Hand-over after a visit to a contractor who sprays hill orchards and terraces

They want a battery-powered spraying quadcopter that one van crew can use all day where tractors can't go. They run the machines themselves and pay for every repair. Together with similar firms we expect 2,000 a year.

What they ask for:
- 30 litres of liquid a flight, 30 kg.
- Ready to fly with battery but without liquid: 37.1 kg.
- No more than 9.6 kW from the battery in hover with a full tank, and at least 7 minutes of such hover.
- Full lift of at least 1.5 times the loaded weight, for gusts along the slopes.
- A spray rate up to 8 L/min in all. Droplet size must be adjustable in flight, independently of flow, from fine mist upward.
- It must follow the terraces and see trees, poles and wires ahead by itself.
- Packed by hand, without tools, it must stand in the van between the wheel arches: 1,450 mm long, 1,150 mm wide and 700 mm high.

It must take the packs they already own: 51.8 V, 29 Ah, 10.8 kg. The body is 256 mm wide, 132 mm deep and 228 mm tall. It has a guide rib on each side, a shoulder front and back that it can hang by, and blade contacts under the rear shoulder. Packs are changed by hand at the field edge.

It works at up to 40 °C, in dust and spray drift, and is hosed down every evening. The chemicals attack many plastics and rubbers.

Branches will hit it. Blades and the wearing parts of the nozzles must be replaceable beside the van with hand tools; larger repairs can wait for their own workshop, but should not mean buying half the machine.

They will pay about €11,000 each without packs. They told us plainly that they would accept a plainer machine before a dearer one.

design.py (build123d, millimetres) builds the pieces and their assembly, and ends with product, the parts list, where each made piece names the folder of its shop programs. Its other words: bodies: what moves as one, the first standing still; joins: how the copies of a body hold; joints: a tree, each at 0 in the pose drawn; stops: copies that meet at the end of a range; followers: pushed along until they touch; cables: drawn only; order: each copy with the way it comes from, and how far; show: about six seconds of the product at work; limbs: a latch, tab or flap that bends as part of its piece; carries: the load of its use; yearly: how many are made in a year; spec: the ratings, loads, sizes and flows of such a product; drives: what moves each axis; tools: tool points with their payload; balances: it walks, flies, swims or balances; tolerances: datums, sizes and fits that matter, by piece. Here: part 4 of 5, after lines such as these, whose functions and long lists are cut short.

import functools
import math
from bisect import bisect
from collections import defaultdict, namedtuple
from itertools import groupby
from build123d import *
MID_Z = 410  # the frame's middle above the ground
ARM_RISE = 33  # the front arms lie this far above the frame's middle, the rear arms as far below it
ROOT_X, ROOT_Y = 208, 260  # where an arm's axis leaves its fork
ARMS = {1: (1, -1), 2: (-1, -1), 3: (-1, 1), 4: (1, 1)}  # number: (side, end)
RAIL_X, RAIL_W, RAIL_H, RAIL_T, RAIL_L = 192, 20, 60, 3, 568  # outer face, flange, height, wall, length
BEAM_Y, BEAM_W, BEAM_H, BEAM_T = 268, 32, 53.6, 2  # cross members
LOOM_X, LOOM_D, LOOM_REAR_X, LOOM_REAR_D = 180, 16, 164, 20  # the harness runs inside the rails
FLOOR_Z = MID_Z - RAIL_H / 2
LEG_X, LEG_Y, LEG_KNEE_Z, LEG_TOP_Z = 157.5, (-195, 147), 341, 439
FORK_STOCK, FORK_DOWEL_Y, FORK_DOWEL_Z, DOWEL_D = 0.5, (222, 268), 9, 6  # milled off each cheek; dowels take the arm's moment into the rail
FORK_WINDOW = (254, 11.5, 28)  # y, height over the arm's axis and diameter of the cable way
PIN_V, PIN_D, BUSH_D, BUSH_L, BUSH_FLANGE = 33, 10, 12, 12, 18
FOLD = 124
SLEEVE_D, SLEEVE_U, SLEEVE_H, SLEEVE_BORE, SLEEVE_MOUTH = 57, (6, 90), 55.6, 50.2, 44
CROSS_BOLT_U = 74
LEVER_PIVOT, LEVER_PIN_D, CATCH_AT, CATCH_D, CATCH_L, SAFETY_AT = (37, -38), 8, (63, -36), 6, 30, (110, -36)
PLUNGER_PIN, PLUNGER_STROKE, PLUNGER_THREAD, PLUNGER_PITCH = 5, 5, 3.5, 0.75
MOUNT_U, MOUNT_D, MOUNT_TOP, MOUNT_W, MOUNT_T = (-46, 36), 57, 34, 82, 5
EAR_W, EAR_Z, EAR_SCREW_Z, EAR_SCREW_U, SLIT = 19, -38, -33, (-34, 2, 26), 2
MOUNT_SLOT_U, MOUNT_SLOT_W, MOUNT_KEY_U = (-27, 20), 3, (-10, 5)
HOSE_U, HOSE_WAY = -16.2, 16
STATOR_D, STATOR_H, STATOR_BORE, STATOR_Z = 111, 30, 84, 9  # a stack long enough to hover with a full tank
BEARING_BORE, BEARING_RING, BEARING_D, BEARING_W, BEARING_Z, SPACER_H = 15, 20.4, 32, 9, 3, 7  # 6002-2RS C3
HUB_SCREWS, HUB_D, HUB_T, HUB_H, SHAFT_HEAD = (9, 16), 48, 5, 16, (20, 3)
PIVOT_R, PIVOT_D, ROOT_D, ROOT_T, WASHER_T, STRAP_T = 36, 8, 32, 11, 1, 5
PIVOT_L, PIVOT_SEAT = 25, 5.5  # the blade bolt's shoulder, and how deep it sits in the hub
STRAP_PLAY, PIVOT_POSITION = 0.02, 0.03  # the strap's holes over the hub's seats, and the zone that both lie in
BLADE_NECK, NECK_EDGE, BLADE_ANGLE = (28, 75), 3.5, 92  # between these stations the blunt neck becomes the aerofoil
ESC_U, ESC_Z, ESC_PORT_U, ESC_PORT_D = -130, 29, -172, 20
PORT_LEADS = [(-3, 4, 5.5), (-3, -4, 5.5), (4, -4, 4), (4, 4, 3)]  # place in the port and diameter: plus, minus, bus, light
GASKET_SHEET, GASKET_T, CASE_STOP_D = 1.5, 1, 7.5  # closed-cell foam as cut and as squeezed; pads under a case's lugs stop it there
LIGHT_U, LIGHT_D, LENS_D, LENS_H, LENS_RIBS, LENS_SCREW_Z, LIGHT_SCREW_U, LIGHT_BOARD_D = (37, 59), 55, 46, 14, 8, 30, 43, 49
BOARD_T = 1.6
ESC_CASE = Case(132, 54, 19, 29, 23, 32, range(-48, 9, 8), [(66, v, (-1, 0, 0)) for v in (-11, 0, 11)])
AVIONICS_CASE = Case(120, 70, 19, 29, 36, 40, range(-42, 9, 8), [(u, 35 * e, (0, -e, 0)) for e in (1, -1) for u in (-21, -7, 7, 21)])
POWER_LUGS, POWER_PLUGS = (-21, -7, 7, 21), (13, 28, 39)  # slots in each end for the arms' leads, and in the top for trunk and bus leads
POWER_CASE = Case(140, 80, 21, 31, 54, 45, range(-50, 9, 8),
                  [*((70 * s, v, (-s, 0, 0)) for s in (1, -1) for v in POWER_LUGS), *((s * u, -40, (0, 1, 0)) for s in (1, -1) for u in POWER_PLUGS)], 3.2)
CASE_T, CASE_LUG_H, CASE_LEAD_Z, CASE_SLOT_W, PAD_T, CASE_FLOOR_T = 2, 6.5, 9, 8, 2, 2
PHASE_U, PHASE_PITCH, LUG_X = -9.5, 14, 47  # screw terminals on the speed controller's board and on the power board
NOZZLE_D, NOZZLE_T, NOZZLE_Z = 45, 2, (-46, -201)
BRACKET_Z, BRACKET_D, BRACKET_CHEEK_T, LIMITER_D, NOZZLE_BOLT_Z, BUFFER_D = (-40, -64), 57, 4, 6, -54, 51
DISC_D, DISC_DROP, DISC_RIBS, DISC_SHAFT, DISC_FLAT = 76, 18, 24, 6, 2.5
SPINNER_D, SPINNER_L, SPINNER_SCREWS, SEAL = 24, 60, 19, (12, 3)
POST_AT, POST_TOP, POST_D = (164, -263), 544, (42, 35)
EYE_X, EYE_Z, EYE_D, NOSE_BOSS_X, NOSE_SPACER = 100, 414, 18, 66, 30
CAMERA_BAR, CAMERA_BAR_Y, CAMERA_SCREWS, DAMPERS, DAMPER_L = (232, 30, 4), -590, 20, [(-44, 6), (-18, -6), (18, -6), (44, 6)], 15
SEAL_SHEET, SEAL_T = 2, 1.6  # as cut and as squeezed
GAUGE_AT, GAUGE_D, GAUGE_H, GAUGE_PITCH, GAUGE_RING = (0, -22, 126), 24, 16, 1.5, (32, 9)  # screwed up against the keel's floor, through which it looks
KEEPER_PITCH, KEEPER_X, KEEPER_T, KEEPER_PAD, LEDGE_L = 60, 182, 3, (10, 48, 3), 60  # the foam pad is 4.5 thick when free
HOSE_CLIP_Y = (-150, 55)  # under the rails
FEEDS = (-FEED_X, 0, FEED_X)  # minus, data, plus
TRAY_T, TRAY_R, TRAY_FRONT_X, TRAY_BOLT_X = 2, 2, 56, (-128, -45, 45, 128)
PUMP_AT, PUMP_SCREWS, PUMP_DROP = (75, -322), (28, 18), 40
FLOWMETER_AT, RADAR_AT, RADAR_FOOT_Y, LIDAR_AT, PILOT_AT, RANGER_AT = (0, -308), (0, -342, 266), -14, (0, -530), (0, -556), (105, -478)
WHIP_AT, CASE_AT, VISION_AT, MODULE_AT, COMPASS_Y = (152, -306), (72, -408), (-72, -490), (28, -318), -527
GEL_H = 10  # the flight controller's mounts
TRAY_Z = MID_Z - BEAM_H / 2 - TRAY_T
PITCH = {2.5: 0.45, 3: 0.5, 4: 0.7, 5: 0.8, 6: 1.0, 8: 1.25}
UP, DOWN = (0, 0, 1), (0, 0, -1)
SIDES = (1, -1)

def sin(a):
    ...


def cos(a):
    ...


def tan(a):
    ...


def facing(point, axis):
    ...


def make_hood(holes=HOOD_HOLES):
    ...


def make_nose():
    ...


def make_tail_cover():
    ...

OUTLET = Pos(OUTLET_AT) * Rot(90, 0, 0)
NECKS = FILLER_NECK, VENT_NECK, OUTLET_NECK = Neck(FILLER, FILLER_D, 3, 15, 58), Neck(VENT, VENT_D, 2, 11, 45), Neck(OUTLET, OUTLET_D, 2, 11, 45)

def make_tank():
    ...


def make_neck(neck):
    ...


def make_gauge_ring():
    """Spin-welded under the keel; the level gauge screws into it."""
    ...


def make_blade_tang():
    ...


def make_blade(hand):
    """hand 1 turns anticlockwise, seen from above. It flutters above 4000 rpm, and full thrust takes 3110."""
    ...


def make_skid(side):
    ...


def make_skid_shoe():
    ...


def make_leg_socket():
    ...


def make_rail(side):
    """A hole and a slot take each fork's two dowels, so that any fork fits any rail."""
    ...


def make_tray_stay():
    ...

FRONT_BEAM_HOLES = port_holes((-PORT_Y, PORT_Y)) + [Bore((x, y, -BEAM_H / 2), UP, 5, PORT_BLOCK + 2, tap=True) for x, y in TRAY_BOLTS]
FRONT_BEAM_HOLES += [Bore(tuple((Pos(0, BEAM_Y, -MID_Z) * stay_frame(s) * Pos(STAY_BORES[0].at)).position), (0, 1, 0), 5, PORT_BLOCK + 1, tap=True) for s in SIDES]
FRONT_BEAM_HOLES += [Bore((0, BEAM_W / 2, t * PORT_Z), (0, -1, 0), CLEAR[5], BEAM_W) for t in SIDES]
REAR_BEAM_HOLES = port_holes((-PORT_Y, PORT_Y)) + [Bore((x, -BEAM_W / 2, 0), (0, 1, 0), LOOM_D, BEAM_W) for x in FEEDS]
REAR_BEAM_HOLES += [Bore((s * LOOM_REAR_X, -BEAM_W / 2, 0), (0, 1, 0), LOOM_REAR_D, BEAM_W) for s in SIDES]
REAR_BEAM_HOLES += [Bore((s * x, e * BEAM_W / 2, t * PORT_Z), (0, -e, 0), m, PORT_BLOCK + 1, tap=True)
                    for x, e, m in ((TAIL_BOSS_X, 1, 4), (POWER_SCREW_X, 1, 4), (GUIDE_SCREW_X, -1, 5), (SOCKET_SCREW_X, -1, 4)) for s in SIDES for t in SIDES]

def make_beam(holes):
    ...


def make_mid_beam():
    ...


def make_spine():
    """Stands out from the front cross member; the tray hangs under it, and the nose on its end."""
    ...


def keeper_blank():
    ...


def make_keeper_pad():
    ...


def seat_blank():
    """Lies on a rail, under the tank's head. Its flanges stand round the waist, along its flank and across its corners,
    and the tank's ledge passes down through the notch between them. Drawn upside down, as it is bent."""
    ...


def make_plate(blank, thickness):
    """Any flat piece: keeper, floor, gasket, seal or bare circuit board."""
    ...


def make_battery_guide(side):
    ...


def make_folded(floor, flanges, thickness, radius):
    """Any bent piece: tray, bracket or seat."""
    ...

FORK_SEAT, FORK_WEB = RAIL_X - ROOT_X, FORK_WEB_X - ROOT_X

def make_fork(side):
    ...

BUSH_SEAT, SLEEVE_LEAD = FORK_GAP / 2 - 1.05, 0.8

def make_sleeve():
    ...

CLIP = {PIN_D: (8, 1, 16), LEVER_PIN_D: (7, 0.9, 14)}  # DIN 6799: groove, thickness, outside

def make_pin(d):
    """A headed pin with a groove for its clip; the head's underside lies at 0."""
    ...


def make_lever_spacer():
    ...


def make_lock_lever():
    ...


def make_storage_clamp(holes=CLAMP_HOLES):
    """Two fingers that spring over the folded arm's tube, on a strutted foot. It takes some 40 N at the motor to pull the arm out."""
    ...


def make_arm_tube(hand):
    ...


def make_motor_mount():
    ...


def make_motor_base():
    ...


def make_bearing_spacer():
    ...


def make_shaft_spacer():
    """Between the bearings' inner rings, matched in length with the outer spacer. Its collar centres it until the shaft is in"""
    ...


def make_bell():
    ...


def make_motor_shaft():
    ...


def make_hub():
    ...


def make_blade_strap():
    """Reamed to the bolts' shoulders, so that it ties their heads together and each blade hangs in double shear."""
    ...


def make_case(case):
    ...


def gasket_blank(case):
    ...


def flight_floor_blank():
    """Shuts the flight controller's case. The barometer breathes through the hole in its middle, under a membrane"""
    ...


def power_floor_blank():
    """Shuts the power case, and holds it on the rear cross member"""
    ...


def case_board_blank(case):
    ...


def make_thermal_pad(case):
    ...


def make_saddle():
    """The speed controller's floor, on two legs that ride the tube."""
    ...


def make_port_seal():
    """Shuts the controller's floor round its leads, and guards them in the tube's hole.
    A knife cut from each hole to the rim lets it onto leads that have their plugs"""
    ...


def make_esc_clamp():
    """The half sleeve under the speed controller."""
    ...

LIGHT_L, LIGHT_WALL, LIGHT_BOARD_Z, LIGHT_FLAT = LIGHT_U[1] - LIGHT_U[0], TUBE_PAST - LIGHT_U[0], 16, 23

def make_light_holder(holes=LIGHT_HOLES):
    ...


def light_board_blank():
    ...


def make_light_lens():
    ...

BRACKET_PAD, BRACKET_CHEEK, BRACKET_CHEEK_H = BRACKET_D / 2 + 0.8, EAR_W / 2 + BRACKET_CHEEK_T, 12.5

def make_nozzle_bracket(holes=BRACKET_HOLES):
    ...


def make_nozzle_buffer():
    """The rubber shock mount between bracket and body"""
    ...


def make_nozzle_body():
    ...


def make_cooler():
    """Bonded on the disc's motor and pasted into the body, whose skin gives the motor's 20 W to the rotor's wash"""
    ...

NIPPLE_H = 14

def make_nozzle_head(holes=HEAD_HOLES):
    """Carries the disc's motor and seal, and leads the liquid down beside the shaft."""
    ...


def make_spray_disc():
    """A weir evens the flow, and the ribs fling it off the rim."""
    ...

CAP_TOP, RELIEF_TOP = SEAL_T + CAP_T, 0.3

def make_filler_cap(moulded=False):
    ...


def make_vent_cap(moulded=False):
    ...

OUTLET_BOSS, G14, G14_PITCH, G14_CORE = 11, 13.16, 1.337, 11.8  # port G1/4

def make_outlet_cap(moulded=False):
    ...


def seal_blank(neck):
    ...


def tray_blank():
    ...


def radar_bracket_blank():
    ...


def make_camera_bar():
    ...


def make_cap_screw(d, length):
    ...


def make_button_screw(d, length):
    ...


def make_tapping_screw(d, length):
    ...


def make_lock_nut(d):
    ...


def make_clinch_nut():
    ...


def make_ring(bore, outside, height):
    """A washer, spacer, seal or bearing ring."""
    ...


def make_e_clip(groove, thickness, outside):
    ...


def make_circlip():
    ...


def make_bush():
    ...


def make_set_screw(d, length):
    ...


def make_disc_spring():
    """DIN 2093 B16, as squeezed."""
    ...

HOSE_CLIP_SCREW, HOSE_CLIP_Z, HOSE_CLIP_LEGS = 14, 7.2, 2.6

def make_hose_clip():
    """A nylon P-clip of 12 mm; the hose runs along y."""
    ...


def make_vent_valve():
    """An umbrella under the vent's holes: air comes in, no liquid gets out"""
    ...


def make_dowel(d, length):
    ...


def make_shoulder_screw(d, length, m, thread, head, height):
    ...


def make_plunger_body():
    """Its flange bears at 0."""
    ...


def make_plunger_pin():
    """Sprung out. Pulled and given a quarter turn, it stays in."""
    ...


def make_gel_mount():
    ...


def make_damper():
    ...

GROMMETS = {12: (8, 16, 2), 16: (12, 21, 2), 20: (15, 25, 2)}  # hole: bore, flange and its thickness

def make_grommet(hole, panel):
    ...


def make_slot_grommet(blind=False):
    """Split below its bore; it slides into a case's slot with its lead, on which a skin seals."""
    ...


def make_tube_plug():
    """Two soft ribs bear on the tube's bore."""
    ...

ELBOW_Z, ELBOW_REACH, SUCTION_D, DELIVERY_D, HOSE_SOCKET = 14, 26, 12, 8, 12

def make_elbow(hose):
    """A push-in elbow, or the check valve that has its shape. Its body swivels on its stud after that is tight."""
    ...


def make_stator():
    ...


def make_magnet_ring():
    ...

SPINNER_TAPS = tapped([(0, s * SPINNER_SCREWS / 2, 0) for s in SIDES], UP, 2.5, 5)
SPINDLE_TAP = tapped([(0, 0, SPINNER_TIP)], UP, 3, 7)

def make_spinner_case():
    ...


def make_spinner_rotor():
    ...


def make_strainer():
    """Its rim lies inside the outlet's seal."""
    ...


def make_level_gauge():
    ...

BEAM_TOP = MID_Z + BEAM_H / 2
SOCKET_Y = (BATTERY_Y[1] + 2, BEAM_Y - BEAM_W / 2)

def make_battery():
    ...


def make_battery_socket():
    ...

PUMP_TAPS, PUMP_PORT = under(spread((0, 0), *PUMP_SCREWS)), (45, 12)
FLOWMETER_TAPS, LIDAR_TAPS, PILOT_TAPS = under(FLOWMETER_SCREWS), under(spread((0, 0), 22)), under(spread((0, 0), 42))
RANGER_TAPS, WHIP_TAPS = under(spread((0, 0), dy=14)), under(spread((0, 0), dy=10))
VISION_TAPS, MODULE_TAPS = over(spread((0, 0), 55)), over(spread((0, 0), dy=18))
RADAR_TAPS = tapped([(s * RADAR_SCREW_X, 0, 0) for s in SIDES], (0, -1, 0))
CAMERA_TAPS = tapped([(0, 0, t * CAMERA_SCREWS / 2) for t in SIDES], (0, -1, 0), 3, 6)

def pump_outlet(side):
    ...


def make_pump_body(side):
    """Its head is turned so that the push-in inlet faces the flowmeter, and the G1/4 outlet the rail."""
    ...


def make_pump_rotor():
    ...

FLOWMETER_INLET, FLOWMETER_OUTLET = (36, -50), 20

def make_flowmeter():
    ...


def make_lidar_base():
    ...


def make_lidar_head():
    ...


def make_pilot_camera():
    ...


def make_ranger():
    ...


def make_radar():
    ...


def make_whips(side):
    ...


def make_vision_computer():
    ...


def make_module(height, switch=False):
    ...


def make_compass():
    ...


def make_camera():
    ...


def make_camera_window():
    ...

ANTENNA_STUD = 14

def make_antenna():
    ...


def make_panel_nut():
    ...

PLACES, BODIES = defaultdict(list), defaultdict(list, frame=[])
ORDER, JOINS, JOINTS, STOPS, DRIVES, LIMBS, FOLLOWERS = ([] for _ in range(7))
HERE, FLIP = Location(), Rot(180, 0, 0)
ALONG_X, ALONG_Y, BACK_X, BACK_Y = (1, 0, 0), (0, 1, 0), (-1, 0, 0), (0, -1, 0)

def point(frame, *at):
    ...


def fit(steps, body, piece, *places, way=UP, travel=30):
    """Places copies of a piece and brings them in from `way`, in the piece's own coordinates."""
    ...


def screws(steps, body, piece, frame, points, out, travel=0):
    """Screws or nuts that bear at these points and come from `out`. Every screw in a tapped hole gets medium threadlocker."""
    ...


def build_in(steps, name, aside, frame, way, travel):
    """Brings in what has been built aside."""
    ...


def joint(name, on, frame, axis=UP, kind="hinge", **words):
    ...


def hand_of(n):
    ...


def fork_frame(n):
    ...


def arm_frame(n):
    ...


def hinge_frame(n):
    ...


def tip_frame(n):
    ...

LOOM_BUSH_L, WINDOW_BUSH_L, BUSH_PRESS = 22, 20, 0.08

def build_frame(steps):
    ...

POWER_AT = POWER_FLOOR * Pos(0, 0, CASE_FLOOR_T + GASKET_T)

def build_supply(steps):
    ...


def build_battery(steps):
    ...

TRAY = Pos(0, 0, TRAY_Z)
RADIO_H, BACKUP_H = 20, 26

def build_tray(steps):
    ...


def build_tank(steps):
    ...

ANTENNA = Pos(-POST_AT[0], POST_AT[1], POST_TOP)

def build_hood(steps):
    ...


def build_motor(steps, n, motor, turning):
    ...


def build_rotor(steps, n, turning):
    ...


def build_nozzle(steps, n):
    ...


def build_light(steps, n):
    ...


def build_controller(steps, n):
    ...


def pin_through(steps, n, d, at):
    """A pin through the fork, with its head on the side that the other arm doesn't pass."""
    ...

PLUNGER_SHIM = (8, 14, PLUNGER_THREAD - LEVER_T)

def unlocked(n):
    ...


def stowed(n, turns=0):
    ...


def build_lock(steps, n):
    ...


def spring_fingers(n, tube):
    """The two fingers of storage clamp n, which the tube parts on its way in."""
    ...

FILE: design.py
def build_arm(steps, n):
    end, arm, aside = ARMS[n][1], f"arm {n}", []
    root, hinge, tip = arm_frame(n), hinge_frame(n), tip_frame(n)
    sleeve = fit(aside, arm, "Hinge sleeve", hinge)
    for bush in fit(aside, arm, "Hinge bush", *[hinge * facing((0, PIN_V, t * BUSH_SEAT), (0, 0, t)) for t in SIDES]):
        JOINS.append([bush, sleeve, "press"])
    JOINS.append([fit(aside, arm, "Catch pin", hinge * Pos(*CATCH_AT, -CATCH_L / 2), travel=35), sleeve, "press"])
    tube = fit(aside, arm, "Arm tube A" if hand_of(n) > 0 else "Arm tube B", root, way=ALONG_X, travel=90)
    screws(aside, arm, "Screw M5x65", root, [(CROSS_BOLT_U, 0, SLEEVE_H / 2)], UP)
    screws(aside, arm, "Lock nut M5", root, [(CROSS_BOLT_U, 0, -SLEEVE_H / 2)], DOWN)
    mount = fit(aside, arm, "Motor mount", tip, way=ALONG_X, travel=100)
    JOINS.extend([[tube, sleeve, "glue"], [mount, tube, "clamp"]])
    for s in SIDES:
        screws(aside, arm, "Screw M4x6", tip, [(u, s * MOUNT_D / 2, 0) for u in MOUNT_KEY_U], (0, s, 0))
    motor = tip * Pos(0, 0, MOUNT_TOP)
    turning = motor * Rot(0, 0, hand_of(n) * BLADE_ANGLE)
    build_motor(aside, n, motor, turning)
    build_controller(aside, n)
    if end > 0:
        JOINS.append([fit(aside, arm, "Loom bush", tip * Pos(HOSE_U, 0, EAR_Z), way=DOWN), mount, "press"])
        bracket = fit(aside, arm, "Nozzle bracket", tip, way=DOWN)
        for s in SIDES:  # the ear screws clamp through these, not through the plastic
            JOINS.extend([limiter, bracket, "press"] for limiter in screws(aside, arm, "Compression limiter", tip, [(u, s * EAR_W / 2, EAR_SCREW_Z) for u in EAR_SCREW_U], (0, s, 0)))
    cheek, screw = (BRACKET_CHEEK, "Screw M4x35") if end > 0 else (EAR_W / 2, "Screw M4x25")
    screws(aside, arm, screw, tip, [(u, cheek, EAR_SCREW_Z) for u in EAR_SCREW_U], ALONG_Y)
    screws(aside, arm, "Lock nut M4", tip, [(u, -cheek, EAR_SCREW_Z) for u in EAR_SCREW_U], BACK_Y)
    if end > 0:
        build_nozzle(aside, n)
    build_light(aside, n)
    build_rotor(aside, n, turning)
    build_in(steps, arm, aside, root, ALONG_X, 90)
    pin_through(steps, n, PIN_D, (0, PIN_V))
    build_lock(steps, n)
    other, after = 5 - n, unlocked(n)  # the arm on the same side; the front one folds first
    if end > 0:
        after |= {**unlocked(other), f"arm {other}": FOLD, **stowed(other), **stowed(n)}
    joint(arm, "frame", hinge * Pos(0, PIN_V, 0), range=[0, FOLD], after=after)
    spring_fingers(other, tube)
    STOPS.append({"joint": arm, "at": 0, "between": [sleeve, f"Stop screw-{n}"]})
    STOPS.append({"joint": arm, "at": FOLD, "between": [tube, f"Storage clamp-{other}"]})


SHAFT_WASHER = (6.4, 18, 1.6)
for build in (build_frame, build_supply, build_tray):
    build(ORDER)
for number in ARMS:
    build_arm(ORDER, number)
for build in (build_tank, build_hood, build_battery):
    build(ORDER)


def placed(name, piece):
    return [place * piece for place in PLACES[name]]


if __name__ == "__main__":
    assembly = Compound(children=[
        *placed("Front cross member", make_beam(FRONT_BEAM_HOLES)),  # Front cross member
        *placed("Rear cross member", make_beam(REAR_BEAM_HOLES)),  # Rear cross member
        *placed("Middle cross member", make_mid_beam()),  # Middle cross member
        *placed("Rail right", make_rail(1)),  # Rail right
        *placed("Rail left", make_rail(-1)),  # Rail left
        *placed("Fork right", make_fork(1)),  # Fork right
        *placed("Fork left", make_fork(-1)),  # Fork left
        *placed("Storage clamp", make_storage_clamp()),  # Storage clamp
        *placed("Leg socket", make_leg_socket()),  # Leg socket
        *placed("Skid right", make_skid(1)),  # Skid right
        *placed("Skid left", make_skid(-1)),  # Skid left
        *placed("Skid shoe", make_skid_shoe()),  # Skid shoe
        *placed("Battery guide right", make_battery_guide(1)),  # Battery guide right
        *placed("Battery guide left", make_battery_guide(-1)),  # Battery guide left
        *placed("Tank seat", make_folded(*seat_blank())),  # Tank seat
        *placed("Power floor", make_plate(power_floor_blank(), CASE_FLOOR_T)),  # Power floor
        *placed("Power case", make_case(POWER_CASE)),  # Power case
        *placed("Power gasket", make_plate(gasket_blank(POWER_CASE), GASKET_SHEET)),  # Power gasket
        *placed("Power board", make_plate(case_board_blank(POWER_CASE), POWER_CASE.board)),  # Power board
        *placed("Tail cover", make_tail_cover()),  # Tail cover
        *placed("Tray", make_folded(*tray_blank())),  # Tray
        *placed("Tray stay", make_tray_stay()),  # Tray stay
        *placed("Spine", make_spine()),  # Spine
        *placed("Flight floor", make_plate(flight_floor_blank(), CASE_FLOOR_T)),  # Flight floor
        *placed("Camera bar", make_camera_bar()),  # Camera bar
        *placed("Nose", make_nose()),  # Nose
        *placed("Avionics case", make_case(AVIONICS_CASE)),  # Avionics case
        *placed("Avionics gasket", make_plate(gasket_blank(AVIONICS_CASE), GASKET_SHEET)),  # Avionics gasket
        *placed("Flight controller board", make_plate(case_board_blank(AVIONICS_CASE), BOARD_T)),  # Flight controller board
        *placed("Spray driver board", make_plate(case_board_blank(AVIONICS_CASE), BOARD_T)),  # Spray driver board
        *placed("Radar bracket", make_folded(*radar_bracket_blank())),  # Radar bracket
        *placed("Hinge sleeve", make_sleeve()),  # Hinge sleeve
        *placed("Hinge pin", make_pin(PIN_D)),  # Hinge pin
        *placed("Lever pin", make_pin(LEVER_PIN_D)),  # Lever pin
        *placed("Lock lever", make_lock_lever()),  # Lock lever
        *placed("Lever spacer", make_lever_spacer()),  # Lever spacer
        *placed("Arm tube A", make_arm_tube(1)),  # Arm tube A
        *placed("Arm tube B", make_arm_tube(-1)),  # Arm tube B
        *placed("Controller saddle", make_saddle()),  # Controller saddle
        *placed("Port seal", make_port_seal()),  # Port seal
        *placed("Controller clamp", make_esc_clamp()),  # Controller clamp
        *placed("Controller case", make_case(ESC_CASE)),  # Controller case
        *placed("Controller gasket", make_plate(gasket_blank(ESC_CASE), GASKET_SHEET)),  # Controller gasket
        *placed("Controller board", make_plate(case_board_blank(ESC_CASE), BOARD_T)),  # Controller board
        *placed("Motor mount", make_motor_mount()),  # Motor mount
        *placed("Motor base", make_motor_base()),  # Motor base
        *placed("Bearing spacer", make_bearing_spacer()),  # Bearing spacer
        *placed("Shaft spacer", make_shaft_spacer()),  # Shaft spacer
        *placed("Motor bell", make_bell()),  # Motor bell
        *placed("Motor shaft", make_motor_shaft()),  # Motor shaft
        *placed("Rotor hub", make_hub()),  # Rotor hub
        *placed("Blade clockwise", make_blade(-1)),  # Blade clockwise
        *placed("Blade anticlockwise", make_blade(1)),  # Blade anticlockwise
        *placed("Blade tang", make_blade_tang()),  # Blade tang
        *placed("Blade strap", make_blade_strap()),  # Blade strap
        *placed("Light holder", make_light_holder()),  # Light holder
        *placed("Light board", make_plate(light_board_blank(), BOARD_T)),  # Light board
        *placed("Light lens", make_light_lens()),  # Light lens
        *placed("Nozzle bracket", make_nozzle_bracket()),  # Nozzle bracket
        *placed("Nozzle buffer", make_nozzle_buffer()),  # Nozzle buffer
        *placed("Nozzle body", make_nozzle_body()),  # Nozzle body
        *placed("Nozzle head", make_nozzle_head()),  # Nozzle head
        *placed("Disc motor cooler", make_cooler()),  # Disc motor cooler
        *placed("Spray disc", make_spray_disc()),  # Spray disc
        *placed("Tank", make_tank()),  # Tank
        *placed("Filler neck", make_neck(FILLER_NECK)),  # Filler neck
        *placed("Vent neck", make_neck(VENT_NECK)),  # Vent neck
        *placed("Outlet neck", make_neck(OUTLET_NECK)),  # Outlet neck
        *placed("Gauge ring", make_gauge_ring()),  # Gauge ring
        *placed("Filler cap", make_filler_cap()),  # Filler cap
        *placed("Vent cap", make_vent_cap()),  # Vent cap
        *placed("Outlet cap", make_outlet_cap()),  # Outlet cap
        *placed("Filler seal", make_plate(seal_blank(FILLER_NECK), SEAL_SHEET)),  # Filler seal
        *placed("Vent seal", make_plate(seal_blank(VENT_NECK), SEAL_SHEET)),  # Vent seal
        *placed("Outlet seal", make_plate(seal_blank(OUTLET_NECK), SEAL_SHEET)),  # Outlet seal
        *placed("Tank keeper", make_plate(keeper_blank(), KEEPER_T)),  # Tank keeper
        *placed("Hood", make_hood()),  # Hood
        *placed("Battery", make_battery()),  # Battery
        *placed("Battery socket", make_battery_socket()),  # Battery socket
        *placed("Stator", make_stator()),  # Stator
        *placed("Magnet ring", make_magnet_ring()),  # Magnet ring
        *placed("Bearing outer ring", make_ring(BEARING_RING, BEARING_D, BEARING_W)),  # Bearing outer ring
        *placed("Bearing inner ring", make_ring(BEARING_BORE, BEARING_RING, BEARING_W)),  # Bearing inner ring
        *placed("Circlip", make_circlip()),  # Circlip
        *placed("Shaft washer", make_ring(*SHAFT_WASHER)),  # Shaft washer
        *placed("Blade washer", make_ring(PIVOT_D + 0.2, ROOT_D - 4, WASHER_T)),  # Blade washer
        *placed("Blade bolt", make_shoulder_screw(PIVOT_D - 0.03, PIVOT_L, 6, 11, 13, 5.5)),  # Blade bolt
        *placed("Disc spring", make_disc_spring()),  # Disc spring
        *placed("Plunger body", make_plunger_body()),  # Plunger body
        *placed("Plunger pin", make_plunger_pin()),  # Plunger pin
        *placed("Plunger shim", make_ring(*PLUNGER_SHIM)),  # Plunger shim
        *placed("Hinge bush", make_bush()),  # Hinge bush
        *placed("Hinge clip", make_e_clip(*CLIP[PIN_D])),  # Hinge clip
        *placed("Lever clip", make_e_clip(*CLIP[LEVER_PIN_D])),  # Lever clip
        *placed("Catch pin", make_dowel(CATCH_D, CATCH_L)),  # Catch pin
        *placed("Fork dowel", make_dowel(DOWEL_D, FORK_WEB - FORK_SEAT + RAIL_T)),  # Fork dowel
        *placed("Stop screw", make_set_screw(8, 12)),  # Stop screw
        *placed("Clinch nut", make_clinch_nut()),  # Clinch nut
        *placed("Nose spacer", make_ring(4.5, 8, NOSE_SPACER)),  # Nose spacer
        *placed("Slot grommet", make_slot_grommet()),  # Slot grommet
        *placed("Blind grommet", make_slot_grommet(blind=True)),  # Blind grommet
        *placed("Grommet 12", make_grommet(12, TRAY_T)),  # Grommet 12
        *placed("Grommet 16", make_grommet(16, TRAY_T)),  # Grommet 16
        *placed("Grommet 20", make_grommet(20, TRAY_T)),  # Grommet 20
        *placed("Loom bush", make_ring(LOOM_D - 2, LOOM_D + BUSH_PRESS, LOOM_BUSH_L)),  # Loom bush
        *placed("Feed bush", make_ring(LOOM_D - 2, LOOM_D + BUSH_PRESS, BEAM_W + 3)),  # Feed bush
        *placed("Window bush", make_ring(FORK_WINDOW[2] - 3, FORK_WINDOW[2] + BUSH_PRESS, WINDOW_BUSH_L)),  # Window bush
        *placed("Hose clip", make_hose_clip()),  # Hose clip
        *placed("Compression limiter", make_ring(4.4, LIMITER_D + BUSH_PRESS, BRACKET_CHEEK_T)),  # Compression limiter
        *placed("Tube plug", make_tube_plug()),  # Tube plug
        *placed("Damper", make_damper()),  # Damper
        *placed("Gel mount", make_gel_mount()),  # Gel mount
        *placed("Vent membrane", make_ring(4, 10, 0.3)),  # Vent membrane
        *placed("Keeper pad", make_keeper_pad()),  # Keeper pad
        *placed("Power pad", make_thermal_pad(POWER_CASE)),  # Power pad
        *placed("Avionics pad", make_thermal_pad(AVIONICS_CASE)),  # Avionics pad
        *placed("Controller pad", make_thermal_pad(ESC_CASE)),  # Controller pad
        *placed("Disc motor", make_spinner_case()),  # Disc motor
        *placed("Disc motor rotor", make_spinner_rotor()),  # Disc motor rotor
        *placed("Shaft seal", make_ring(DISC_SHAFT, *SEAL)),  # Shaft seal
        *placed("Strainer", make_strainer()),  # Strainer
        *placed("Elbow", make_elbow(SUCTION_D)),  # Elbow
        *placed("Check valve", make_elbow(DELIVERY_D)),  # Check valve
        *placed("Vent valve", make_vent_valve()),  # Vent valve
        *placed("Level gauge", make_level_gauge()),  # Level gauge
        *placed("Pump right", make_pump_body(1)),  # Pump right
        *placed("Pump left", make_pump_body(-1)),  # Pump left
        *placed("Pump rotor", make_pump_rotor()),  # Pump rotor
        *placed("Flowmeter", make_flowmeter()),  # Flowmeter
        *placed("Lidar", make_lidar_base()),  # Lidar
        *placed("Lidar head", make_lidar_head()),  # Lidar head
        *placed("Pilot camera", make_pilot_camera()),  # Pilot camera
        *placed("Ranger", make_ranger()),  # Ranger
        *placed("Radar", make_radar()),  # Radar
        *placed("Whips right", make_whips(1)),  # Whips right
        *placed("Whips left", make_whips(-1)),  # Whips left
        *placed("Vision computer", make_vision_computer()),  # Vision computer
        *placed("Radio", make_module(RADIO_H)),  # Radio
        *placed("Compass", make_compass()),  # Compass
        *placed("Backup battery", make_module(BACKUP_H, switch=True)),  # Backup battery
        *placed("Camera", make_camera()),  # Camera
        *placed("Camera window", make_camera_window()),  # Camera window
        *placed("Antenna", make_antenna()),  # Antenna
        *placed("Antenna nut", make_panel_nut()),  # Antenna nut
        *placed("Screw M2.5x8", make_cap_screw(2.5, 8)),  # Screw M2.5x8
        *placed("Screw M3x8", make_cap_screw(3, 8)),  # Screw M3x8
        *placed("Screw M4x6", make_cap_screw(4, 6)),  # Screw M4x6
        *placed("Screw M4x12", make_cap_screw(4, 12)),  # Screw M4x12
        *placed("Screw M4x25", make_cap_screw(4, 25)),  # Screw M4x25
        *placed("Screw M4x35", make_cap_screw(4, 35)),  # Screw M4x35
        *placed("Screw M4x40", make_cap_screw(4, 40)),  # Screw M4x40
        *placed("Screw M4x65", make_cap_screw(4, 65)),  # Screw M4x65
        *placed("Screw M5x12", make_cap_screw(5, 12)),  # Screw M5x12
        *placed("Screw M5x16", make_cap_screw(5, 16)),  # Screw M5x16
        *placed("Screw M5x45", make_cap_screw(5, 45)),  # Screw M5x45
        *placed("Screw M5x55", make_cap_screw(5, 55)),  # Screw M5x55
        *placed("Screw M5x65", make_cap_screw(5, 65)),  # Screw M5x65
        *placed("Screw M6x12", make_cap_screw(6, 12)),  # Screw M6x12
        *placed("Screw M6x16", make_cap_screw(6, 16)),  # Screw M6x16
        *placed("Screw M6x25", make_cap_screw(6, 25)),  # Screw M6x25
        *placed("Button screw M3x8", make_button_screw(3, 8)),  # Button screw M3x8
        *placed("Button screw M4x6", make_button_screw(4, 6)),  # Button screw M4x6
        *placed("Button screw M4x8", make_button_screw(4, 8)),  # Button screw M4x8
        *placed("Button screw M4x10", make_button_screw(4, 10)),  # Button screw M4x10
        *placed("Button screw M4x12", make_button_screw(4, 12)),  # Button screw M4x12
        *placed("Tapping screw 2.2x9.5", make_tapping_screw(2.2, 9.5)),  # Tapping screw 2.2x9.5
        *placed("Tapping screw 2.9x6.5", make_tapping_screw(2.9, 6.5)),  # Tapping screw 2.9x6.5
        *placed("Tapping screw 2.9x9.5", make_tapping_screw(2.9, 9.5)),  # Tapping screw 2.9x9.5
        *placed("Tapping screw 4.2x45", make_tapping_screw(4.2, 45)),  # Tapping screw 4.2x45
        *placed("Lock nut M4", make_lock_nut(4)),  # Lock nut M4
        *placed("Lock nut M5", make_lock_nut(5)),  # Lock nut M5
    ])

# ---------------------------------------------------------------- Cables and hoses

CABLES = []
RED, BLACK, HOSE = "red rubber", "black rubber", "clear"


def on(body, frame, *points):
    return [(body, (frame * Pos(p)).position) for p in points]


def run(*points):
    return on("frame", HERE, *points)

def cable(d, finish, *legs):
    """Laid from corner to corner, with bends of four diameters where there is room."""
    bodies, corners = zip(*(corner for leg in legs for corner in leg))
    spans = [b - a for a, b in zip(corners, corners[1:])]
    wanted = [0, *(4 * d * tan(a.get_angle(b) / 2) for a, b in zip(spans, spans[1:])), 0]
    room = [min(1, 0.98 * span.length / max(a + b, 1)) for span, a, b in zip(spans, wanted, wanted[1:])]
    through = []
    for k, (body, corner) in enumerate(zip(bodies, corners)):
        cut = wanted[k] * min(room[max(k - 1, 0):k + 1])
        for sign, span in [(-1, spans[k - 1])] * (k > 0) + [(1, spans[k % len(spans)])] * (k < len(spans)):
            way = span.normalized()
            through.append([body, [round(v, 2) for v in corner + way * sign * cut], [round(v, 4) for v in way]])
    CABLES.append({"d": d, "finish": finish, "through": through})


def through_hinge(n, window, lane):
    """From inside the frame, through the fork's window and past the cross bolt."""
    side, fork = ARMS[n][0], fork_frame(n)
    y, z = ROOT_Y - FORK_WINDOW[0] + window[0], FORK_WINDOW[1] + window[1]
    v, height = lane[0], side * lane[1]
    return on("frame", fork, (side * (FORK_WEB - 6), y, z)) + on(f"arm {n}", hinge_frame(n), (24, v, height), (CROSS_BOLT_U + 40, v, height))


SLACK_U, SLACK_R = (150, 500), 17


def slack(n, phase):
    """Loose turns inside the tube: they give the 70 mm that folding draws out."""
    (side, end), (start, stop) = ARMS[n], SLACK_U
    quarters = 13 + end
    corners = [(start + (stop - start) * k / quarters, SLACK_R * cos(phase + 90 * k), side * SLACK_R * sin(phase + 90 * k)) for k in range(quarters + 1)]
    return on(f"arm {n}", hinge_frame(n), *corners)


def into_controller(n, u, v):
    return on(f"arm {n}", tip_frame(n), (ESC_PORT_U + u, v, -4), (ESC_PORT_U + u, v, CONTROLLER_FACE))


def from_power(side, u, v, *onward):
    """From the power board, out through the slot at (u, v), which is in its case's end or top, and on."""
    y, z, (end, top) = POWER_AT.position.Y + CASE_LEAD_Z, MID_Z - v, (POWER_CASE.length / 2, POWER_CASE.width / 2)
    inside = [(LUG_X, POWER_FACE, z), (LUG_X + 11, y, z), (end + 10, y, z)] if u == end else [(u, POWER_FACE, MID_Z + 14), (u, y, MID_Z + 24), (u, y, MID_Z + top + 14)]
    return run(*[(side * a, b, c) for a, b, c in (*inside, *onward)])


def along_rail(side, dx, dz):
    """Through the rear cross member and along the rail's channel."""
    z, rear, x = MID_Z + dz, side * (LOOM_REAR_X + dx), side * (LOOM_X + dx)
    return run((rear, POWER_FACE - 1, z), (rear, 235, z), (x, 185, z), (x, LEG_Y[0] - 26, z))


def lead_out(side, k, end, reach=16):
    """From a plug in the flight controller (side 1) or the spray driver (-1), out through the k-th slot of its front (-1) or rear (1) wall."""
    x, wall, z = side * (CASE_AT[0] + AVIONICS_CASE.leads[k][0]), CASE_AT[1] + end * AVIONICS_CASE.width / 2, FLIGHT_Z if side > 0 else SPRAY_Z
    return run((x, wall - end * 16, z), (x, wall + end * reach, z))


CONTROLLER_FACE, POWER_FACE = (rim + case.ceiling - PAD_T - case.board for rim, case in ((ESC_Z, ESC_CASE), (POWER_AT.position.Y, POWER_CASE)))
SPRAY_Z = TRAY_Z + TRAY_T + GASKET_T + CASE_LEAD_Z
FLIGHT_Z = SPRAY_Z + GEL_H + CASE_FLOOR_T
# Per lead: colour, place in the fork's window, at the cross bolt, in the slack turns, in the rail, and where it rises to the front fork
ARM_LEADS = [(RED, (-4, -1), (-7, 7), 145, (0, 3), (135, -234, 422)), (BLACK, (-2, 5), (-6, 14), 100, (0, -3), (124, -234, 412)), (BLACK, (-1, -6.5), (-6, 0), 190, (4.8, 0), (147, -241, 416))]
END_SLOT, TOP_SLOT = POWER_CASE.length / 2, -POWER_CASE.width / 2
# Per arm, front (-1) or rear: each lead's slot in the power case, and its way round the tail cover's bosses
POWER_LEADS = {-1: [(END_SLOT, POWER_LUGS[0], (98, 296, 442), (114, 298, 442)), (END_SLOT, POWER_LUGS[1], (114, 296, 417)), (POWER_PLUGS[2], TOP_SLOT, (120, 298, 456), (150, 300, 428))],
               1: [(END_SLOT, POWER_LUGS[2], (116, 296, 403), (138, 299, 376)), (END_SLOT, POWER_LUGS[3], (98, 296, 378), (130, 297, 371)),
                   (POWER_PLUGS[1], TOP_SLOT, (60, 304, 462), (118, 306, 450), (122, 306, 366))]}


def under_rail(side, x, z, dx):
    """Past the legs and the tank's ledge, and through the two clips."""
    (front, rear), clip = HOSE_CLIP_Y, (KEEPER_X - HOSE_CLIP_SCREW + dx, FLOOR_Z - HOSE_CLIP_Z)
    places = [(LEG_Y[0] - 5, (x, z)), (front - 12, clip), (front + 12, clip), (front + 45, (x, z)), (rear - 45, (x, z)), (rear - 12, clip), (rear + 12, clip), (LEG_Y[1] - 20, (x, z)), (170, (x, z))]
    return run(*[(side * a, y, b) for y, (a, b) in places])


def wire_arm(n):
    (side, end), arm, tip = ARMS[n], f"arm {n}", tip_frame(n)
    for k, ((finish, window, lane, phase, loom, riser), way, (*port, d)) in enumerate(zip(ARM_LEADS, POWER_LEADS[end], PORT_LEADS)):
        y, z = FORK_WINDOW[0] - window[0], ARM_RISE + FORK_WINDOW[1] + window[1]
        supply = from_power(side, *way)
        if end < 0:
            supply += along_rail(side, *loom) + run((side * riser[0], *riser[1:]), (side * riser[0], -y, MID_Z + z + 2))
        else:
            supply += run((side * (146 - 4 * k), y + 4, 374 - 4 * k))
        cable(d, finish, supply, through_hinge(n, window, lane), slack(n, phase), into_controller(n, *port))
    wall, z = ESC_U + ESC_CASE.length / 2, ESC_Z + CASE_LEAD_Z
    for k, (_, v, _) in enumerate(ESC_CASE.leads):
        lug, row = ESC_U + PHASE_U, (k - 1) * PHASE_PITCH
        cable(5.5, BLACK, on(arm, tip, (lug, row, CONTROLLER_FACE), (lug + 14, row, z), (wall - 16, v, z), (wall + 4, v, z), (wall + 12, v, MOUNT_TOP + STATOR_Z - 4.5)))
    *port, d = PORT_LEADS[-1]
    cable(d, BLACK, into_controller(n, *port)[::-1], on(arm, tip, (ESC_U, 0, 16), (0, 0, 16), (LIGHT_U[0] - 10, 0, 0), (LIGHT_U[0] + LIGHT_BOARD_Z, 0, 0)))
    if end > 0:
        valve = on("frame", TRAY * Pos(side * PUMP_AT[0], PUMP_AT[1]) * pump_outlet(side), (0, ELBOW_REACH - HOSE_SOCKET, ELBOW_Z), (0, ELBOW_REACH + 34, ELBOW_Z))
        rail = run((side * 177, -219, 362)) + under_rail(side, 177, 366, -1.8) + run((side * 162, 210, 367), (side * 168, 246, 368))
        # The hose is stretched over the head's nipple, and shut in there between motor and body; drawn to the nipple's tip
        cable(DELIVERY_D, HOSE, valve, rail, through_hinge(n, (6, -2.5), (9, 4)), slack(n, 0),
              on(arm, tip, (-200, 8 * side, -14), (-140, 8 * side, -14), (-80, 1.5 * side, 6), (HOSE_U, 1.5 * side, 6), (HOSE_U, 0, NOZZLE_Z[1] + NIPPLE_H)))
        start = lead_out(-1, 1, 1, 24) + run((-131, -349, SPRAY_Z)) if side < 0 else lead_out(-1, 2, -1) + run((-79, -459, 455), (131, -349, 455))
        rail = run((side * 131, -349, 355), (side * 186, -330, 355)) + under_rail(side, 185, 364, 4.1) + run((side * 172, 212, 360), (side * 172, 248, 360))
        corners = [(-200, 15, -2), (-140, 15, -2), (-80, 9, -6), (-45, -4.6, -4), (HOSE_U, -4.6, -2), (HOSE_U + 1.2, -5.6, -85), (-6, -4, -115), (-6, -4, NOZZLE_Z[1] + SPINNER_L)]
        cable(3.5, BLACK, start, rail, through_hinge(n, (4.5, 5), (7, 13)), slack(n, 52), on(arm, tip, *[(u, side * v, z) for u, v, z in corners]))


def wire_frame():
    top, (vision_x, vision_y), over = TRAY_Z + TRAY_T, VISION_AT, BEAM_TOP + 6
    radio, vision, module = top + RADIO_H, top + 34, MODULE_AT[0]
    for x, d, finish in zip(FEEDS, (13, 4, 13), (BLACK, BLACK, RED)):
        cable(d, finish, run((x, SOCKET_Y[1], MID_Z), (x, POWER_FACE, MID_Z)))
    for side in SIDES:
        trunk = from_power(side, POWER_PLUGS[0], TOP_SLOT, (50, 311, 460), (120, 313, 446)) + along_rail(side, -4.8, 0)
        cable(4, BLACK, trunk, run((side * 112, -243, MID_Z), (side * 105, -243, 450), (side * 93, -310, 450)), lead_out(side, 3, 1, 14)[::-1])
        whip, inboard = ((side * (WHIP_AT[0] - dx), WHIP_AT[1]) for dx in (0, 14))
        cable(2.5, BLACK, run((5 * side - module, -310, radio), (5 * side - module, -310, over), (*inboard, over), (*inboard, MID_Z), (*whip, MID_Z - 14), (*whip, TRAY_Z)))
        port = (PUMP_AT[1] + PUMP_PORT[1], TRAY_Z - PUMP_DROP)
        cable(SUCTION_D, HOSE, run((side * (FLOWMETER_OUTLET - HOSE_SOCKET), *port), (side * (PUMP_AT[0] - PUMP_PORT[0] + HOSE_SOCKET), *port)))
    elbow, inlet = point(OUTLET, 0, ELBOW_REACH, OUTLET_BOSS + ELBOW_Z), (0, FLOWMETER_AT[1] + FLOWMETER_INLET[0], TRAY_Z + FLOWMETER_INLET[1])
    cable(SUCTION_D, HOSE, run(Vector(elbow) - Vector(0, 0, HOSE_SOCKET), (0, elbow[1], inlet[2] - 28), (0, inlet[1] + 22, inlet[2]), Vector(inlet) - Vector(0, HOSE_SOCKET, 0)))
    cable(3, BLACK, run((-EYE_X, vision_y - 25, EYE_Z - 12), (-EYE_X, vision_y - 50, EYE_Z), (-EYE_X, CAMERA_BAR_Y, EYE_Z)))
    cable(3, BLACK, run((vision_x + 60, -498, vision), (vision_x + 60, -498, 454), (EYE_X, -520, 454), (EYE_X, -550, EYE_Z), (EYE_X, CAMERA_BAR_Y, EYE_Z)))
    cable(3, BLACK, run((-58, vision_y - 25, SPRAY_Z), (-58, -536, SPRAY_Z), (-58, -536, 350), (-50, -580, 345), (-36, -590, 345)))
    cable(3, BLACK, lead_out(1, 0, -1), run((51, COMPASS_Y, over - 1), (12, COMPASS_Y, over - 1)))
    cable(3.5, BLACK, lead_out(1, 1, -1, 14), run((65, -475, 448), (vision_x + 60, -485, 448), (vision_x + 60, -485, vision)))
    cable(3, BLACK, lead_out(1, 2, -1, 48), run((79, -491, 373), (RANGER_AT[0] - 12, -491, 373)))
    cable(3, BLACK, lead_out(1, 3, -1, 12), run((85, -496, FLIGHT_Z), (85, -496, 366), (32, -515, 366)))
    cable(3, BLACK, lead_out(1, 0, 1), run((31, -354, FLIGHT_Z), (31, -354, RADAR_AT[2] + 19)))
    cable(3, BLACK, lead_out(1, 1, 1, 48), run((module + 15, -325, FLIGHT_Z)))
    cable(3, BLACK, lead_out(1, 2, 1, 22), run((79, -351, 448), (-module, -326, 448), (-module, -326, radio)))
    cable(2.5, BLACK, run((-module, -298, radio), (-module, -298, 485), (-POST_AT[0], POST_AT[1], 485), point(ANTENNA, 0, 0, -ANTENNA_STUD)))
    cable(3, BLACK, lead_out(-1, 0, 1), run((-31, -352, SPRAY_Z), (-31, -352, 360), (-31, -322, 360), (-13, -322, 360)))
    cable(3.5, BLACK, lead_out(-1, 2, 1), run((-79, -357, TRAY_Z - 13.5)))
    cable(3.5, BLACK, lead_out(-1, 1, -1, 14), run((-65, -457, over), (125, -355, over), (125, -355, 341), (PUMP_AT[0] + 27, -355, 341)))
    gauge = (GAUGE_AT[1], GAUGE_AT[2] - GAUGE_H + 4)
    cable(3, BLACK, lead_out(-1, 3, -1), run((-93, -459, 434), (-31, -356, 434), (-31, -356, 308), (-30, -184, 296), (-30, -184, 112), (-30, *gauge), (-GAUGE_D / 2, *gauge)))


for number in ARMS:
    wire_arm(number)
wire_frame()


# ---------------------------------------------------------------- The product

def made(folder, material, finish, **words):
    return {"folder": folder, "material": material, "finish": finish, **words}


def unit(name, material, finish, grams, *threads):
    return {"bought": name, "material": material, "finish": finish, "grams": grams, **({"threads": [t for group in threads for t in group]} if threads else {})}


def thread(male, d, pitch, start, end, frame=HERE):
    return [{"male": male, "d": d, "pitch": pitch, "from": point(frame, 0, 0, start), "to": point(frame, 0, 0, end)}]


def neck_thread(male, neck):
    return thread(male, neck.d, neck.pitch, -neck.length, -1.5 if male else RELIEF_TOP - 2 * neck.pitch)


def grommet(hole, panel, grams):
    return {**unit(f"rubber grommet for a {hole} mm hole, {hole} x {GROMMETS[hole][0]}, {panel} mm panel", "rubber EPDM", "black rubber", grams), "flexible": True}


def taps(holes):
    return [t for hole in holes for t in thread(False, hole.d, PITCH[hole.d], 0, hole.depth, facing(hole.at, hole.along))]


EXTRUDED, WROUGHT, CAST, SHEET, STAINLESS = "aluminium 6063-T6", "aluminium 6061-T6", "aluminium A380", "aluminium 5052-H32", "stainless steel 303"
ANODISED, TUBE_GREY, PAINTED = "#2b2b2d anodised", "#3c3c3e anodised", "#2b2b2d paint"
DARK, BLUE, WHITE = "#262627 plastic", "#3a47dc plastic", "#ececee plastic"
PUMP, LIDAR = "diaphragm pump 5 L/min with brushless motor and driver, 52 V 120 W", "scanning lidar 360 deg with spindle motor, 12 V 6 W"
SPINNER, CAMERA = "sealed brushless motor 24 x 60 with driver, 52 V 100 W, stainless bearings", "global-shutter camera 5 V 1 W, sealed"
FRAMELESS = f"frameless outrunner motor {STATOR_D} x {STATOR_H}, 79 rpm/V, 54 V 4000 W"
PLUNGER = "mini index plunger GN 822, M8x0.75, pin 5, stroke 5, with spring and rest position, stainless"
STANDARD = {"Screw": "ISO4762", "Button screw": "ISO7380", "Tapping screw": "TAPPING", "Lock nut": "ISO10511"}

PIECES = {
    "Front cross member": made("front_cross_member", EXTRUDED, ANODISED),
    "Rear cross member": made("rear_cross_member", EXTRUDED, ANODISED),
    "Middle cross member": made("middle_cross_member", EXTRUDED, ANODISED),
    "Rail right": made("rail_right", WROUGHT, ANODISED),
    "Rail left": made("rail_left", WROUGHT, ANODISED),
    "Fork right": made("fork_right", WROUGHT, ANODISED),
    "Fork left": made("fork_left", WROUGHT, ANODISED),
    "Storage clamp": made("storage_clamp", "PA6-GF30", DARK),
    "Leg socket": made("leg_socket", EXTRUDED, ANODISED),
    "Skid right": made("skid_right", WROUGHT, ANODISED),
    "Skid left": made("skid_left", WROUGHT, ANODISED),
    "Skid shoe": made("skid_shoe", "rubber EPDM", "black rubber"),
    "Battery guide right": made("battery_guide_right", EXTRUDED, ANODISED),
    "Battery guide left": made("battery_guide_left", EXTRUDED, ANODISED),
    "Tank seat": made("tank_seat", SHEET, ANODISED),
    "Power floor": made("power_floor", SHEET, ANODISED),
    "Power case": made("power_case", CAST, PAINTED),
    "Power gasket": made("power_gasket", "foam", "black rubber"),
    "Power board": made("power_board", "FR4", "green plastic"),
    "Tail cover": made("tail_cover", "ASA", BLUE),
    "Tray": made("tray", SHEET, ANODISED),
    "Tray stay": made("tray_stay", WROUGHT, ANODISED),
    "Spine": made("spine", EXTRUDED, ANODISED),
    "Flight floor": made("flight_floor", SHEET, ANODISED),
    "Camera bar": made("camera_bar", SHEET, ANODISED),
    "Nose": made("nose", "ASA", DARK),
    "Avionics case": made("avionics_case", CAST, PAINTED),
    "Avionics gasket": made("avionics_gasket", "foam", "black rubber"),
    "Flight controller board": made("flight_controller_board", "FR4", "green plastic"),
    "Spray driver board": made("spray_driver_board", "FR4", "green plastic"),
    "Radar bracket": made("radar_bracket", SHEET, ANODISED),
    "Hinge sleeve": made("hinge_sleeve", WROUGHT, ANODISED),
    "Hinge pin": made("hinge_pin", "alloy steel 42CrMo4", "blackened steel"),
    "Lever pin": made("lever_pin", "bolt steel 23MnB4", "blackened steel"),
    "Lock lever": made("lock_lever", "stainless steel 420", "blackened steel"),
    "Lever spacer": made("lever_spacer", "acetal (POM)", DARK),
    "Arm tube A": made("arm_tube_a", WROUGHT, TUBE_GREY),
    "Arm tube B": made("arm_tube_b", WROUGHT, TUBE_GREY),
    "Controller saddle": made("controller_saddle", "PA6-GF30", DARK),
    "Port seal": made("port_seal", "rubber EPDM", "black rubber"),
    "Controller clamp": made("controller_clamp", WROUGHT, ANODISED),
    "Controller case": made("controller_case", CAST, PAINTED),
    "Controller gasket": made("controller_gasket", "foam", "black rubber"),
    "Controller board": made("controller_board", "FR4", "green plastic"),
    "Motor mount": made("motor_mount", WROUGHT, ANODISED),
    "Motor base": made("motor_base", CAST, PAINTED),
    "Bearing spacer": made("bearing_spacer", WROUGHT, "aluminium"),
    "Shaft spacer": made("shaft_spacer", WROUGHT, "aluminium"),
    "Motor bell": made("motor_bell", CAST, PAINTED),
    "Motor shaft": made("motor_shaft", STAINLESS, "stainless steel"),
    "Rotor hub": made("rotor_hub", "aluminium 7075-T6", ANODISED),
    "Blade clockwise": made("blade_clockwise", "PPS-GF40", "#4c4c4e plastic"),
    "Blade anticlockwise": made("blade_anticlockwise", "PPS-GF40", "#4c4c4e plastic"),
    "Blade tang": made("blade_tang", "stainless steel 420", "stainless steel"),
    "Blade strap": made("blade_strap", WROUGHT, ANODISED),
    "Light holder": made("light_holder", "PA6-GF30", DARK),
    "Light board": made("light_board", "FR4", "white plastic"),
    "Light lens": made("light_lens", "PC", "clear"),
    "Nozzle bracket": made("nozzle_bracket", "PA6-GF30", DARK),
    "Nozzle buffer": made("nozzle_buffer", "rubber EPDM", "black rubber"),
    "Nozzle body": made("nozzle_body", WROUGHT, "#2236c8 anodised"),
    "Nozzle head": made("nozzle_head", "PA6-GF30", DARK),
    "Disc motor cooler": made("disc_motor_cooler", EXTRUDED, "aluminium"),
    "Spray disc": made("spray_disc", "acetal (POM)", DARK),
    "Tank": made("tank", "HDPE", WHITE),
    "Filler neck": made("filler_neck", "HDPE", WHITE, threads=neck_thread(True, FILLER_NECK)),
    "Vent neck": made("vent_neck", "HDPE", WHITE, threads=neck_thread(True, VENT_NECK)),
    "Outlet neck": made("outlet_neck", "HDPE", WHITE, threads=neck_thread(True, OUTLET_NECK)),
    "Gauge ring": made("gauge_ring", "HDPE", WHITE, threads=thread(False, GAUGE_D, GAUGE_PITCH, -GAUGE_RING[1], 0)),
    "Filler cap": made("filler_cap", "PP", BLUE, threads=neck_thread(False, FILLER_NECK)),
    "Vent cap": made("vent_cap", "PP", WHITE, threads=neck_thread(False, VENT_NECK)),
    "Outlet cap": made("outlet_cap", "PP", WHITE, threads=neck_thread(False, OUTLET_NECK) + thread(False, G14, G14_PITCH, OUTLET_BOSS, SEAL_T)),
    "Filler seal": made("filler_seal", "rubber FKM", "black rubber"),
    "Vent seal": made("vent_seal", "rubber FKM", "black rubber"),
    "Outlet seal": made("outlet_seal", "rubber FKM", "black rubber"),
    "Tank keeper": made("tank_keeper", SHEET, ANODISED),
    "Hood": made("hood", "ASA", BLUE),
    "Battery": unit("lithium battery pack 14S 51.8 V 29 Ah in a hard IP65 case, with protection, thermistor, fuse, switch and CAN fuel gauge", "PC-ABS", "#c9cacd plastic", 10800),
    "Battery socket": unit("blade socket 2-pole 60 V 500 A with 4 data contacts and face seal", "PA6-GF30", DARK, 170),
    "Stator": unit(FRAMELESS, "copper", "copper", 970),
    "Magnet ring": unit(FRAMELESS, "mild steel S235", PAINTED, 365),
    "Bearing outer ring": {"bought": "BEARING 6002"},
    "Bearing inner ring": {"bought": "BEARING 6002"},
    "Circlip": {**unit("bore circlip DIN 472 32 x 1.2, groove 33.7 x 1.3", "spring steel", "blackened steel", 2.2), "flexible": True},
    "Shaft washer": unit("large or penny washer ISO7093 M6, 18 x 1.6, stainless", "stainless steel 304", "stainless steel", 2.8),
    "Blade washer": unit("ptfe washer M8, 8.2 x 28 x 1", "PTFE", DARK, 1),
    "Blade bolt": unit("shoulder screw 8 x 25, M6, ISO 7379, 12.9, black zinc flake", "alloy steel 42CrMo4", "blackened steel", 17, thread(True, 6, 1, 0, -11)),
    "Disc spring": {**unit("disc spring DIN 2093 B, 16 x 8.2 x 0.6, 410 N, stainless", "stainless spring steel 301", "blackened steel", 0.7), "flexible": True},
    "Plunger body": unit(PLUNGER, STAINLESS, "blackened steel", 5, thread(True, 8, PLUNGER_PITCH, 0, -PLUNGER_THREAD)),
    "Plunger pin": unit(PLUNGER, STAINLESS, DARK, 6),
    "Plunger shim": unit("shim ring 8 x 14 x 1.5, stainless, DIN 988", "stainless steel 304", "blackened steel", 1.2),
    "Hinge bush": unit("flanged composite bush 10 x 12 x 12, flange 18", "mild steel strip with sintered bronze and PTFE lining", "tin-plated steel", 4.2),
    "Hinge clip": {"bought": "DIN6799 8"},
    "Lever clip": {"bought": "DIN6799 7"},
    "Catch pin": unit("hardened dowel pin 6 m6 x 30, stainless, ISO 8734", "stainless steel 420", "stainless steel", 6.6),
    "Fork dowel": unit("hardened dowel pin 6 m6 x 16, stainless, ISO 8734", "stainless steel 420", "stainless steel", 3.5),
    "Stop screw": {"bought": "ISO4026 M8x12 stainless"},
    "Clinch nut": {"bought": "CLINCH M4"},
    "Nose spacer": unit("round aluminium spacer 4.5 x 8 x 30", WROUGHT, "aluminium", 2.8),
    "Slot grommet": {**unit("split slide-in grommet for an 8 mm slot, 2 mm wall, with a skin for leads of 3 to 5.5 mm", "rubber EPDM", "black rubber", 0.5), "flexible": True},
    "Blind grommet": {**unit("blind slide-in grommet for an 8 mm slot, 2 mm wall", "rubber EPDM", "black rubber", 0.6), "flexible": True},
    "Grommet 12": grommet(12, TRAY_T, 0.9),
    "Grommet 16": grommet(16, TRAY_T, 1.4),
    "Grommet 20": grommet(20, TRAY_T, 1.9),
    "Loom bush": unit("plain sleeve bush 14 x 16 x 22, plastic", "PA6", DARK, 1.3),
    "Feed bush": unit("plain sleeve bush 14 x 16 x 35, plastic", "PA6", DARK, 2),
    "Window bush": unit("plain sleeve bush 25 x 28 x 20, plastic", "PA6", DARK, 2.9),
    "Hose clip": {**unit("nylon P-clip 12 mm, 10 wide, M4, black", "PA6", DARK, 1), "flexible": True},
    "Compression limiter": unit("knurled compression limiter M4, 4.4 x 6 x 4, stainless", STAINLESS, "stainless steel", 0.4),
    "Tube plug": {**unit("ribbed flush tube end plug for tube dia. 25 x 2", "LDPE", DARK, 1.5), "flexible": True},
    "Damper": unit("rubber buffer mount 15 x 15 M4, stud 10 mm and tapped hole", "rubber NR", "black rubber", 7, thread(True, 4, 0.7, 0, -10), thread(False, 4, 0.7, DAMPER_L, DAMPER_L - 5)),
    "Gel mount": unit("silicone gel mount 12 x 10 M4, stud 10 mm and tapped hole, 1 N/mm", "silicone", "grey rubber", 4, thread(True, 4, 0.7, GEL_H, GEL_H + 10), thread(False, 4, 0.7, 0, 4.5)),
    "Vent membrane": unit("self-adhesive membrane vent 10 x 4 on a polyester carrier, IP67", "PET", WHITE, 0.05),  # only its carrier ring is drawn
    "Keeper pad": unit("self-adhesive EPDM foam pad 48 x 10 x 4.5", "foam", "black rubber", 0.4),  # drawn as squeezed
    "Power pad": unit("self-adhesive thermal pad 67 x 66 x 2.5, 6 W/mK", "silicone", "grey rubber", 30),  # drawn as squeezed
    "Avionics pad": unit("self-adhesive thermal pad 57 x 56 x 2.5, 6 W/mK", "silicone", "grey rubber", 22),  # drawn as squeezed
    "Controller pad": unit("self-adhesive thermal pad 63 x 40 x 2.5, 6 W/mK", "silicone", "grey rubber", 18),  # drawn as squeezed
    "Disc motor": unit(SPINNER, STAINLESS, "stainless steel", 100, taps(SPINNER_TAPS)),
    "Disc motor rotor": unit(SPINNER, STAINLESS, "stainless steel", 40, taps(SPINDLE_TAP)),
    "Shaft seal": unit("rotary shaft seal 6 x 12 x 3, fkm", "rubber FKM", "black rubber", 0.5),
    "Strainer": unit("cup strainer 14 x 36, 50 mesh", "PP", DARK, 5),
    "Elbow": unit("swivel push-fit elbow G1/4 with sealing ring, for 12 mm hose, acetal", "acetal (POM)", DARK, 14, thread(True, G14, G14_PITCH, 0, -7)),
    "Check valve": unit("swivel angled check valve G1/4 with sealing ring, push-fit 8 mm, opens at 0.5 bar", "acetal (POM)", DARK, 16, thread(True, G14, G14_PITCH, 0, -7)),  # keeps the tank from draining through the nozzles
    "Vent valve": unit("umbrella valve 15 mm, fkm", "rubber FKM", "black rubber", 0.4),
    "Level gauge": unit("through-wall ultrasonic level sensor M24x1.5 x 16, 5 V, sealed, with couplant", "ABS", DARK, 14, thread(True, GAUGE_D, GAUGE_PITCH, 0, -GAUGE_RING[1] - 1)),
    "Pump right": unit(PUMP, "PP-GF30", DARK, 310, taps(PUMP_TAPS), thread(False, G14, G14_PITCH, 0, -HOSE_SOCKET, pump_outlet(1))),
    "Pump left": unit(PUMP, "PP-GF30", DARK, 310, taps(PUMP_TAPS), thread(False, G14, G14_PITCH, 0, -HOSE_SOCKET, pump_outlet(-1))),
    "Pump rotor": unit(PUMP, WROUGHT, ANODISED, 80),
    "Flowmeter": unit("ultrasonic flowmeter, push-fit 12 mm, two outlets, 5 V 0.5 W", "PP-GF30", DARK, 110, taps(FLOWMETER_TAPS)),
    "Lidar": unit(LIDAR, "PC-ABS", DARK, 150, taps(LIDAR_TAPS)),
    "Lidar head": unit(LIDAR, "PC", "#3c3c3e plastic", 50),
    "Pilot camera": unit("pilot camera 12 V 3 W, sealed", WROUGHT, ANODISED, 130, taps(PILOT_TAPS)),
    "Ranger": unit("ultrasonic ranger 5 V 0.2 W, sealed", "ABS", DARK, 25, taps(RANGER_TAPS)),
    "Radar": unit("millimetre-wave radar 5-12 V 2 W", "PBT-GF30", DARK, 90, taps(RADAR_TAPS)),
    "Whips right": unit("twin whip antenna 2.4 GHz, right", "TPU", DARK, 22, taps(WHIP_TAPS)),
    "Whips left": unit("twin whip antenna 2.4 GHz, left", "TPU", DARK, 22, taps(WHIP_TAPS)),
    "Vision computer": unit("fanless vision computer 12 V 10 W, sealed", WROUGHT, ANODISED, 260, taps(VISION_TAPS)),
    "Radio": unit("radio link and RTK receiver 12 V 3 W, sealed", WROUGHT, ANODISED, 55, taps(MODULE_TAPS)),
    "Compass": unit("three-axis compass module 5 V 0.1 W, I2C, sealed", "ABS", DARK, 10),
    "Backup battery": unit("backup battery 11.1 V 0.5 Ah, with protection, thermistor, fuse and switch", "ABS", DARK, 60, taps(MODULE_TAPS)),
    "Camera": unit(CAMERA, WROUGHT, ANODISED, 28, taps(CAMERA_TAPS)),
    "Camera window": unit(CAMERA, "glass", "chrome", 1),  # clear glass with a coating that mirrors
    "Antenna": unit("helical RTK antenna 27 x 50, stud M12x1", "ABS", DARK, 25, thread(True, 12, 1, 0, -ANTENNA_STUD)),
    "Antenna nut": unit("thin panel nut M12x1, hexagon 14, 2 thick, brass", "brass C360", "brass", 1, thread(False, 12, 1, 0, 2)),
    **{name: {"bought": f"{STANDARD[kind]} {size} stainless", "finish": "blackened steel"} for name in PLACES for kind, _, size in [name.rpartition(" ")] if kind in STANDARD},
}


def pivot_fits(d, z):
    return [{"at": [s * PIVOT_R, d / 2, z], "size": "H7", "position": PIVOT_POSITION} for s in SIDES]


# Any strap goes on any hub: each has its two pivot holes finished on the mill in one set-up
TOLERANCES = {"Rotor hub": {"general": "ISO 2768-mK", "datums": [[0, HUB_D / 2 - 2, 0], [0, 0, HUB_T / 2]], "features": pivot_fits(PIVOT_D, HUB_H - PIVOT_SEAT / 2)},
              "Blade strap": {"general": "ISO 2768-mK", "datums": [[0, 0, 0], [PIVOT_R, 0, STRAP_T / 2]], "features": pivot_fits(PIVOT_D + STRAP_PLAY, STRAP_T / 2)}}
SHOW_TURNS = 6


def spin(turns):
    """Diagonal rotors turn alike; pumps, discs and lidar run with them."""
    return {**{f"rotor {n}": -360 * turns * hand_of(n) for n in ARMS}, **{name: -720 * turns for name in ("disc 3", "disc 4", "pump right", "pump left")}, "lidar": 180 * turns}
